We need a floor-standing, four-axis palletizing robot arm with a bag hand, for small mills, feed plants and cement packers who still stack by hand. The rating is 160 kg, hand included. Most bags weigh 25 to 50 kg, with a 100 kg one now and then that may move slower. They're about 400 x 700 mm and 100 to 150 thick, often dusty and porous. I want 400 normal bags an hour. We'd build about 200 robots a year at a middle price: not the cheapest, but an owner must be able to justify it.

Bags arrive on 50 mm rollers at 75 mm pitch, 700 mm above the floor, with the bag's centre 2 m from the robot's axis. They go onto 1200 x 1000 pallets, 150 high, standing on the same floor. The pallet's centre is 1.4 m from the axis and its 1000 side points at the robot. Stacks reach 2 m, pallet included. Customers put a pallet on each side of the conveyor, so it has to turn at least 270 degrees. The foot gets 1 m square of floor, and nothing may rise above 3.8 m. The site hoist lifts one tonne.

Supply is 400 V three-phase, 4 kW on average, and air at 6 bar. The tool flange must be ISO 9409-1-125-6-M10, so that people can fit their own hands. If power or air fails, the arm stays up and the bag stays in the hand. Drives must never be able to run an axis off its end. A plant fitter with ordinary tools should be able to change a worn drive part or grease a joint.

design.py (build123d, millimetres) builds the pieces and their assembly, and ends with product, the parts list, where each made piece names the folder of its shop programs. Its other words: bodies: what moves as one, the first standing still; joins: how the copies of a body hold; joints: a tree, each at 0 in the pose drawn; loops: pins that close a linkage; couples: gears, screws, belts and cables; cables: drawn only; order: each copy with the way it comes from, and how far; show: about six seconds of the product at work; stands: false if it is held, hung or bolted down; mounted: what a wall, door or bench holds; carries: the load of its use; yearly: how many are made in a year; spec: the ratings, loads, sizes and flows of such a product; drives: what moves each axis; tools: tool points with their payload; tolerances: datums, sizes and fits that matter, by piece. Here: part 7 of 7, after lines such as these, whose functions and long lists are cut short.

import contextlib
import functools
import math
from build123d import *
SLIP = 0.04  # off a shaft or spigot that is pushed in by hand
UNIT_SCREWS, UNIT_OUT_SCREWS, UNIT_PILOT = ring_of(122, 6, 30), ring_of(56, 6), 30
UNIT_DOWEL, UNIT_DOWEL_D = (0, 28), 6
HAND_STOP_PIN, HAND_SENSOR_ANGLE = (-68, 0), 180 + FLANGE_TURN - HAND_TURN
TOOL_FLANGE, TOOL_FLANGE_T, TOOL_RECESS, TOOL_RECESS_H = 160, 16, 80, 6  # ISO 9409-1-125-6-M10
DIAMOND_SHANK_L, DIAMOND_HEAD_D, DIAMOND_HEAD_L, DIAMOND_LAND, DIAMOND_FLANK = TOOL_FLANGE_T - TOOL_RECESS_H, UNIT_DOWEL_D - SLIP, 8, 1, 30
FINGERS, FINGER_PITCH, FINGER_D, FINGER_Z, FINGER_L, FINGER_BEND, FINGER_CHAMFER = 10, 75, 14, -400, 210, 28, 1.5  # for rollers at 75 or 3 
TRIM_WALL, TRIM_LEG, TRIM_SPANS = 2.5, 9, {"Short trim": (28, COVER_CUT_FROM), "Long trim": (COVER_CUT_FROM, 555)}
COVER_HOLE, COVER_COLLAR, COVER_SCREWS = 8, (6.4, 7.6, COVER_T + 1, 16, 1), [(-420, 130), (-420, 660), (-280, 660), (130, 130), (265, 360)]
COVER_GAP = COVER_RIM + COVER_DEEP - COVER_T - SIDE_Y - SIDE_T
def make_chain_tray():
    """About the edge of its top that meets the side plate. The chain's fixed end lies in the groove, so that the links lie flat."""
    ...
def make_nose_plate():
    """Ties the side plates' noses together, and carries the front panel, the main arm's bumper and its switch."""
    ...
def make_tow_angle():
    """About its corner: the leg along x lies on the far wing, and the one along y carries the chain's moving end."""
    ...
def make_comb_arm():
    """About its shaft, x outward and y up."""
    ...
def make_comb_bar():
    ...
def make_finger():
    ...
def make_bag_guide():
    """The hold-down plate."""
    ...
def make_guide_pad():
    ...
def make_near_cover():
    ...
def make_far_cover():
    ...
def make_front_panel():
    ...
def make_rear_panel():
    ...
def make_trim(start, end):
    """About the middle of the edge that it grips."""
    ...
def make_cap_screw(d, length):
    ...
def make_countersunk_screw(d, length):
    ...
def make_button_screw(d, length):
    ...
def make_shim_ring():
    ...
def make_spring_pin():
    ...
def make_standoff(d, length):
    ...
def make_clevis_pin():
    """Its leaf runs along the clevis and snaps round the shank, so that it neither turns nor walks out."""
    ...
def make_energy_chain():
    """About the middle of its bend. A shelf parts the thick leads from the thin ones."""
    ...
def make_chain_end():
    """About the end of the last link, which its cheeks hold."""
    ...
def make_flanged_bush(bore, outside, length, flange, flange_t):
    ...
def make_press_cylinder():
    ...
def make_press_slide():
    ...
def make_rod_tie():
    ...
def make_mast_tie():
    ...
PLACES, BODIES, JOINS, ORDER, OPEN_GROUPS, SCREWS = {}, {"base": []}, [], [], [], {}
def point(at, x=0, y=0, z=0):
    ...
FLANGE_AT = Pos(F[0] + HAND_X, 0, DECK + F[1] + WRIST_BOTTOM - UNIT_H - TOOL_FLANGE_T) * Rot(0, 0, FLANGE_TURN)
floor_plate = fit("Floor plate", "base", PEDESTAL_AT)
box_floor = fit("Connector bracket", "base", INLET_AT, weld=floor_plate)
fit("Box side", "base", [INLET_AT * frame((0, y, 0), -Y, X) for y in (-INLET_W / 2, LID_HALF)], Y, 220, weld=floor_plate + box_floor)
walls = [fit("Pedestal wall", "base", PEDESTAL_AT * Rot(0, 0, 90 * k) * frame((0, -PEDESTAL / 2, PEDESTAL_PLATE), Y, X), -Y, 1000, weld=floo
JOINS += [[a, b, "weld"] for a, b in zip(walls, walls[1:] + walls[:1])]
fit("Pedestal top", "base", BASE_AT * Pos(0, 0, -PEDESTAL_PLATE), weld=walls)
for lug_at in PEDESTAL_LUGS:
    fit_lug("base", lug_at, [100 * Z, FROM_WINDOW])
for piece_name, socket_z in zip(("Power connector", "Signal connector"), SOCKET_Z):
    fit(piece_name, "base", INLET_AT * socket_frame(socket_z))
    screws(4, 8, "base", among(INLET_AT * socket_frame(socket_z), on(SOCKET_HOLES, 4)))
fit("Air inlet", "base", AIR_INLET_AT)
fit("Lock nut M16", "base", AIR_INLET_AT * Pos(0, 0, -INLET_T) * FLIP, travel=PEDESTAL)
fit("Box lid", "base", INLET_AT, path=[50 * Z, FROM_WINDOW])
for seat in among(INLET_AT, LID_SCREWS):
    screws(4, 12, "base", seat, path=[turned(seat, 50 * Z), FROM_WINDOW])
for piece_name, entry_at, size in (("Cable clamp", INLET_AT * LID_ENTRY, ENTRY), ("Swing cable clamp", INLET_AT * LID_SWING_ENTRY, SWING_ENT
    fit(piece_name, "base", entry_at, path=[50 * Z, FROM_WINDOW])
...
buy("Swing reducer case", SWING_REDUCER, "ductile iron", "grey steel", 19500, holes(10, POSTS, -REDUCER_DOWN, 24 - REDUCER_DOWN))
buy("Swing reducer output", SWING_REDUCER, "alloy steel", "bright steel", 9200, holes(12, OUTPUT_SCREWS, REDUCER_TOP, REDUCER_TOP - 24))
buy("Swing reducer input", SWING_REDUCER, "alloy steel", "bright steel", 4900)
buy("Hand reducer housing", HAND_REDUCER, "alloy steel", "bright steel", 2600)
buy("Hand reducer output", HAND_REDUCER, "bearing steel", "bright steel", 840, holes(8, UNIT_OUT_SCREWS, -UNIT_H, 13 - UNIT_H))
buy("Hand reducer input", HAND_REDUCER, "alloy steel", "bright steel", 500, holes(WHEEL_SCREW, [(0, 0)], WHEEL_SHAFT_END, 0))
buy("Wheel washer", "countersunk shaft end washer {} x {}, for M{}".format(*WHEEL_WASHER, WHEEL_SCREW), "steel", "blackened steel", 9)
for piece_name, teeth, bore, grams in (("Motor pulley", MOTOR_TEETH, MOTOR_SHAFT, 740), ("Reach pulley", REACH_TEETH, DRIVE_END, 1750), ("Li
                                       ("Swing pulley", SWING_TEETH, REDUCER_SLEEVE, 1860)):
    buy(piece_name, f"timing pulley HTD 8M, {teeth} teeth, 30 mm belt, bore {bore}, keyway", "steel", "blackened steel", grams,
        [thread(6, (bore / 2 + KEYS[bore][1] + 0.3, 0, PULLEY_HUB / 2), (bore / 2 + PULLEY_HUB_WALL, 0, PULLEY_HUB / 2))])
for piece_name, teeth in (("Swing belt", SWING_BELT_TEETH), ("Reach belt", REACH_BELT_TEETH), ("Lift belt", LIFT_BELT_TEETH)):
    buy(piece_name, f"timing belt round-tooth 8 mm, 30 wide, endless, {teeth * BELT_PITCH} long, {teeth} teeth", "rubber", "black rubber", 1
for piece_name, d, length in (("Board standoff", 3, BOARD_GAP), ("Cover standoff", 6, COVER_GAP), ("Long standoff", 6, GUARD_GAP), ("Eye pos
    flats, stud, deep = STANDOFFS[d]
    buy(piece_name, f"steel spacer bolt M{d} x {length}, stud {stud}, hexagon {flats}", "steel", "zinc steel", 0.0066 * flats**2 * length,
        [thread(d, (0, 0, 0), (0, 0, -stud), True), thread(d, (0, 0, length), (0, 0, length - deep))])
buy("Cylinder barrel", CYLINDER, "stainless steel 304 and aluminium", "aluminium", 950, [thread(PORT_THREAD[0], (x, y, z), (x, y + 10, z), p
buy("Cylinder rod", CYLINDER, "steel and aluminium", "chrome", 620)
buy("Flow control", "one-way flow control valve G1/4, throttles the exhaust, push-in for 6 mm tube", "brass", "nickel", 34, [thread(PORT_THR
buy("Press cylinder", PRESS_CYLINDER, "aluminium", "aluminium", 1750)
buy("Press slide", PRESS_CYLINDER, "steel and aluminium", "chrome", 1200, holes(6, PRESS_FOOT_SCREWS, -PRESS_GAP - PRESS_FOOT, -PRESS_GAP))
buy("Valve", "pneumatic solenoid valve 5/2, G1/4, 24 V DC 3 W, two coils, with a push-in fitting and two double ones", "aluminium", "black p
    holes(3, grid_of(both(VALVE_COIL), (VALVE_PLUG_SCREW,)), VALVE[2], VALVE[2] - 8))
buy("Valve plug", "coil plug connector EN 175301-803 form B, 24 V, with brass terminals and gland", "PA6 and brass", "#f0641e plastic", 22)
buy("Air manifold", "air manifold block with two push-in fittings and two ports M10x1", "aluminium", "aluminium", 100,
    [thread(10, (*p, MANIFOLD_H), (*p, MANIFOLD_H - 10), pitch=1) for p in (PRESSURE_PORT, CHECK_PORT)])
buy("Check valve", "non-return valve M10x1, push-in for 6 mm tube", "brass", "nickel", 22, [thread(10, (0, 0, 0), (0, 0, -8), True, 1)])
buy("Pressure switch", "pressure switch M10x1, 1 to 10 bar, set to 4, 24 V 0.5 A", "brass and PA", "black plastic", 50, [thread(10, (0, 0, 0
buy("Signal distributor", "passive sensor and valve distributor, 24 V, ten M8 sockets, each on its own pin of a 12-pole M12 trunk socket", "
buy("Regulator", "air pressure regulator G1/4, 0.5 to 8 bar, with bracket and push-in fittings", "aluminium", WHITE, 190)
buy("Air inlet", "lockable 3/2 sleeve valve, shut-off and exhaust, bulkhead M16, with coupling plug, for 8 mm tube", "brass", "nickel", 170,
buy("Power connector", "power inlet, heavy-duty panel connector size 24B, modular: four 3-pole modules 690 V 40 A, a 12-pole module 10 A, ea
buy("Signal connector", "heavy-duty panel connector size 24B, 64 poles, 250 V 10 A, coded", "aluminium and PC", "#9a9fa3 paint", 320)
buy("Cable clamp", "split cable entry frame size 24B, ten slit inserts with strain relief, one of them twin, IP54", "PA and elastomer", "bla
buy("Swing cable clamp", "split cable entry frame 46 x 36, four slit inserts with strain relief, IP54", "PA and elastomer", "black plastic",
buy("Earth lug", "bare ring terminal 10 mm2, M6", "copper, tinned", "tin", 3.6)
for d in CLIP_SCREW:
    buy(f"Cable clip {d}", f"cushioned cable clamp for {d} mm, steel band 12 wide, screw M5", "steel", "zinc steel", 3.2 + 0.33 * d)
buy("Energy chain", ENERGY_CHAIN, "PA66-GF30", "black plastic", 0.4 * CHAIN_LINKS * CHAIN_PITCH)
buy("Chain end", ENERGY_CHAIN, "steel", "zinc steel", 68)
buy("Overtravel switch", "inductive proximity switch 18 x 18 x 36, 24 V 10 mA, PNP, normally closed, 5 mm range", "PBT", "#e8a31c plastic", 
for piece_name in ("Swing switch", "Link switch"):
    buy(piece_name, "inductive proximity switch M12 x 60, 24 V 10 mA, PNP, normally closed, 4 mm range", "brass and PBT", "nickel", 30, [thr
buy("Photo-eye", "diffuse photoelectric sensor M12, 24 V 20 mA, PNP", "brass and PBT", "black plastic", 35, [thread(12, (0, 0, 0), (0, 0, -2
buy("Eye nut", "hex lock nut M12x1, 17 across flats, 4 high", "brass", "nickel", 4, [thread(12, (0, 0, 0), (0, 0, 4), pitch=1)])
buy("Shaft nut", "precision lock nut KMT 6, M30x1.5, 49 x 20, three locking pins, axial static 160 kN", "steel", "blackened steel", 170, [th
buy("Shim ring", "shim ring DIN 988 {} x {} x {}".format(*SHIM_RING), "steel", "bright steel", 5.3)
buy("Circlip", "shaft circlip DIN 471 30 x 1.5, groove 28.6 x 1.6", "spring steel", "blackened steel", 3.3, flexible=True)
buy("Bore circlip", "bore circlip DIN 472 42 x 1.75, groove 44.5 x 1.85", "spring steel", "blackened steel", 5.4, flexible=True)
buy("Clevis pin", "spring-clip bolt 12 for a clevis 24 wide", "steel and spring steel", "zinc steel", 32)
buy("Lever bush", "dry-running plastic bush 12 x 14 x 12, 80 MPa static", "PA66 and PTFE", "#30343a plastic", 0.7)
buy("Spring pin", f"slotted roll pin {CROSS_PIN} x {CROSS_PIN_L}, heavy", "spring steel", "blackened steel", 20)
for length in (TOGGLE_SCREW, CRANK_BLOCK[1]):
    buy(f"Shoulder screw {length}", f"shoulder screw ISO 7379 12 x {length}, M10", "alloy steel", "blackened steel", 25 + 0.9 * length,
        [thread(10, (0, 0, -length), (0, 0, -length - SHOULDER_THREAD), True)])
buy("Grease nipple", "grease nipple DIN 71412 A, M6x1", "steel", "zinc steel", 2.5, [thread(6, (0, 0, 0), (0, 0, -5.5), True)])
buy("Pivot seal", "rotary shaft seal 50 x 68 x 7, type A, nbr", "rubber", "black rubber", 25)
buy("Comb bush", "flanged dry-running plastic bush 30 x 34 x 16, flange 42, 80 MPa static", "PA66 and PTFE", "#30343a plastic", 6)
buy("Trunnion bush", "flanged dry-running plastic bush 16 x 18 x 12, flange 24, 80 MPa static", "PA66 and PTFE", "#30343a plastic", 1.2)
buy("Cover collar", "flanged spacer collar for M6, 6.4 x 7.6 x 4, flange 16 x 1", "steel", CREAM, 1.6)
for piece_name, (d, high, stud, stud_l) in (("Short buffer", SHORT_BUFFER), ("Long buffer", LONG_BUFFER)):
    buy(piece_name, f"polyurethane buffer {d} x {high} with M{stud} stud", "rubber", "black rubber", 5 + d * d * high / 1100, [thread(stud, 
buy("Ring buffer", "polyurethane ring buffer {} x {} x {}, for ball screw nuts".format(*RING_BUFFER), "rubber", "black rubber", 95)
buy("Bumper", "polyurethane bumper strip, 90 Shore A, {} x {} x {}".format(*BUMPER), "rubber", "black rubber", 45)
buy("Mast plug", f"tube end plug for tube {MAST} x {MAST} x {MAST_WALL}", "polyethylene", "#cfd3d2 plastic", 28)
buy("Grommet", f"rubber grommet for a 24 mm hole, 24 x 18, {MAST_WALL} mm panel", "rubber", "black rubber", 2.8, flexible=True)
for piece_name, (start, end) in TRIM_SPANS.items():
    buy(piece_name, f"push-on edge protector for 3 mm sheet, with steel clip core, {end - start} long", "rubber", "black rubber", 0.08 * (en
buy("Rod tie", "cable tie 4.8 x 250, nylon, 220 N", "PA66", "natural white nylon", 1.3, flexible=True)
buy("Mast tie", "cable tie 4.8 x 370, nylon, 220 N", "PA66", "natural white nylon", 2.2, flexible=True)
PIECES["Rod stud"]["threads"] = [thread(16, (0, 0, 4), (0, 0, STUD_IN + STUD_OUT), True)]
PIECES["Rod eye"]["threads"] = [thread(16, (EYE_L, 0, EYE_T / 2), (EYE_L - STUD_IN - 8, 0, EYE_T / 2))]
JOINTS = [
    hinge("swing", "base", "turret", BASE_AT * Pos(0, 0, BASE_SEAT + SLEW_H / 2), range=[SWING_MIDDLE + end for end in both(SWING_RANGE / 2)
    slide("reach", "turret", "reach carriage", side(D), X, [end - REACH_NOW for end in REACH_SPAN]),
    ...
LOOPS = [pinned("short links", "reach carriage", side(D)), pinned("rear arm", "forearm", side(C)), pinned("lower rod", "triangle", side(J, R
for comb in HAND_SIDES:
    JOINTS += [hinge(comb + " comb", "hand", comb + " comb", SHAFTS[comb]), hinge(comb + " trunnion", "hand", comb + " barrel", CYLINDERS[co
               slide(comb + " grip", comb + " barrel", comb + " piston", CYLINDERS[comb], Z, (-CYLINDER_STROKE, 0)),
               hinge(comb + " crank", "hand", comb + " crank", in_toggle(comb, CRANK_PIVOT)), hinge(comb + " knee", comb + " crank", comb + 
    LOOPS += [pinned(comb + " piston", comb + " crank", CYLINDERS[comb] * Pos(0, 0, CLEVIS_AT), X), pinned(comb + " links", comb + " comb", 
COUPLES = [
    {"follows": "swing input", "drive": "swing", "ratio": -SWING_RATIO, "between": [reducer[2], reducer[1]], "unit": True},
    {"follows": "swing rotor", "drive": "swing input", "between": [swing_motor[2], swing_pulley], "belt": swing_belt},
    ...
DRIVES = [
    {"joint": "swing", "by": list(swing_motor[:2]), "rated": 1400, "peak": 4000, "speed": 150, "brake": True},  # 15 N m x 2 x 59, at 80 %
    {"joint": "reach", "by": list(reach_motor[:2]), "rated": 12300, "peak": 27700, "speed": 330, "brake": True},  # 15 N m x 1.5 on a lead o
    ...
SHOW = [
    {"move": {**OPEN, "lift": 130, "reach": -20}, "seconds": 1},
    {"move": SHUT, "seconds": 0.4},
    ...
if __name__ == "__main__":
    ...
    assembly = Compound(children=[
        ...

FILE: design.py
        *copies("Shim ring", make_shim_ring()),  # Shim ring
        *copies("Spring pin", make_spring_pin()),  # Spring pin
        *copies("Clevis pin", make_clevis_pin()),  # Clevis pin
        *copies("Comb arm", make_comb_arm()),  # Comb arm
        *copies("Press cylinder", make_press_cylinder()),  # Press cylinder
        *copies("Press slide", make_press_slide()),  # Press slide
        *copies("Bag guide", make_bag_guide()),  # Bag guide
        *copies("Guide pad", make_guide_pad()),  # Guide pad
        *copies("Comb bar", make_comb_bar()),  # Comb bar
        *copies("Finger", make_finger()),  # Finger
        *copies("Chain tray", make_chain_tray()),  # Chain tray
        *copies("Tow angle", make_tow_angle()),  # Tow angle
        *copies("Energy chain", make_energy_chain()),  # Energy chain
        *copies("Chain end", make_chain_end()),  # Chain end
        *copies("Rod tie", make_rod_tie()),  # Rod tie
        *copies("Mast tie", make_mast_tie()),  # Mast tie
        *copies("Nose plate", make_nose_plate()),  # Nose plate
        *copies("Front panel", make_front_panel()),  # Front panel
        *copies("Short trim", make_trim(*TRIM_SPANS["Short trim"])),  # Short trim
        *copies("Long trim", make_trim(*TRIM_SPANS["Long trim"])),  # Long trim
        *copies("Rear panel", make_rear_panel()),  # Rear panel
        *copies("Cover standoff", make_standoff(6, COVER_GAP)),  # Cover standoff
        *copies("Near cover", make_near_cover()),  # Near cover
        *copies("Far cover", make_far_cover()),  # Far cover
        *copies("Cover collar", make_flanged_bush(*COVER_COLLAR)),  # Cover collar
        *copies("Button screw M3x6", make_button_screw(3, 6)),  # Button screw M3x6
        *copies("Button screw M6x12", make_button_screw(6, 12)),  # Button screw M6x12
        *copies("Countersunk screw M5x12", make_countersunk_screw(5, 12)),  # Countersunk screw M5x12
        *copies("Countersunk screw M5x20", make_countersunk_screw(5, 20)),  # Countersunk screw M5x20
        *copies("Countersunk screw M8x20", make_countersunk_screw(8, 20)),  # Countersunk screw M8x20
        *copies("Countersunk screw M8x25", make_countersunk_screw(8, 25)),  # Countersunk screw M8x25
        *copies("Countersunk screw M10x25", make_countersunk_screw(10, 25)),  # Countersunk screw M10x25
        *copies("Countersunk screw M10x30", make_countersunk_screw(10, 30)),  # Countersunk screw M10x30
        *copies("Countersunk screw M10x45", make_countersunk_screw(10, 45)),  # Countersunk screw M10x45
        *copies("Cover screw M6x12", make_button_screw(6, 12)),  # Cover screw M6x12
        *copies("Thread lock countersunk screw M4x10", make_countersunk_screw(4, 10)),  # Thread lock countersunk screw M4x10
        *copies("Thread lock screw M5x10", make_cap_screw(5, 10)),  # Thread lock screw M5x10
        *copies("Screw M3x25", make_cap_screw(3, 25)),  # Screw M3x25
        *copies("Screw M3x35", make_cap_screw(3, 35)),  # Screw M3x35
        *copies("Screw M4x8", make_cap_screw(4, 8)),  # Screw M4x8
        *copies("Screw M4x12", make_cap_screw(4, 12)),  # Screw M4x12
        *copies("Screw M4x35", make_cap_screw(4, 35)),  # Screw M4x35
        *copies("Screw M5x10", make_cap_screw(5, 10)),  # Screw M5x10
        *copies("Screw M5x16", make_cap_screw(5, 16)),  # Screw M5x16
        *copies("Screw M5x25", make_cap_screw(5, 25)),  # Screw M5x25
        *copies("Screw M5x45", make_cap_screw(5, 45)),  # Screw M5x45
        *copies("Screw M6x16", make_cap_screw(6, 16)),  # Screw M6x16
        *copies("Screw M6x25", make_cap_screw(6, 25)),  # Screw M6x25
        *copies("Screw M6x65", make_cap_screw(6, 65)),  # Screw M6x65
        *copies("Screw M6x80", make_cap_screw(6, 80)),  # Screw M6x80
        *copies("Screw M8x20", make_cap_screw(8, 20)),  # Screw M8x20
        *copies("Screw M8x25", make_cap_screw(8, 25)),  # Screw M8x25
        *copies("Screw M8x30", make_cap_screw(8, 30)),  # Screw M8x30
        *copies("Screw M8x35", make_cap_screw(8, 35)),  # Screw M8x35
        *copies("Screw M8x40", make_cap_screw(8, 40)),  # Screw M8x40
        *copies("Screw M8x45", make_cap_screw(8, 45)),  # Screw M8x45

        *copies("Screw M8x50", make_cap_screw(8, 50)),  # Screw M8x50
        *copies("Screw M10x25", make_cap_screw(10, 25)),  # Screw M10x25
        *copies("Screw M10x30", make_cap_screw(10, 30)),  # Screw M10x30
        *copies("Screw M10x35", make_cap_screw(10, 35)),  # Screw M10x35
        *copies("Screw M10x40", make_cap_screw(10, 40)),  # Screw M10x40
        *copies("Screw M10x90", make_cap_screw(10, 90)),  # Screw M10x90
        *copies("Screw M12x35", make_cap_screw(12, 35)),  # Screw M12x35
        *copies("Screw M12x40", make_cap_screw(12, 40)),  # Screw M12x40
        *copies("Screw M12x45", make_cap_screw(12, 45)),  # Screw M12x45
        *copies("Screw M12x60", make_cap_screw(12, 60)),  # Screw M12x60
        *copies("Screw M12x70", make_cap_screw(12, 70)),  # Screw M12x70
        *copies("Screw M16x45", make_cap_screw(16, 45)),  # Screw M16x45
    ])

product = {
    "name": "Four-axis pantograph palletizing robot with bag hand",
    "yearly": 200,
    "pieces": PIECES,
    "bodies": BODIES,
    "joins": JOINS,
    "joints": JOINTS,
    "loops": LOOPS,
    "couples": COUPLES,
    "drives": DRIVES,
    "tools": [{"on": tool_flange[0], "at": point(FLANGE_AT), "payload_kg": 160}],  # the rating includes the hand; here the hand's weight comes on top
    "carries": [{"on": [f"Finger-{k + 1}" for k in range(2 * FINGERS)], "newtons": 1180}],
    "cables": CABLES,
    "order": ORDER,
    "show": SHOW,
    "stands": False,
    "mounted": floor_plate,
    "tolerances": {"Tool flange": {"general": "ISO 2768-mK", "datums": [[TOOL_RECESS / 2, 0, TOOL_FLANGE_T], [(UNIT_PILOT - SLIP) / 2, 0, TOOL_FLANGE_T + 1], [*HAND_STOP_PIN, TOOL_FLANGE_T / 2]],
                                   "features": [{"at": [*UNIT_DOWEL, TOOL_FLANGE_T - DIAMOND_SHANK_L / 2], "size": "H7", "position": 0.2},  # within the diamond pin's relief
                                                {"at": [TOOL_RECESS / 2, 0, TOOL_RECESS_H / 2], "size": "H7"}]}},  # ISO 9409-1
    "spec": {"grams": 875000, "volts": 400, "watts": 4000, "mates": [[tool_flange[0], "PCD 125"]]},
}
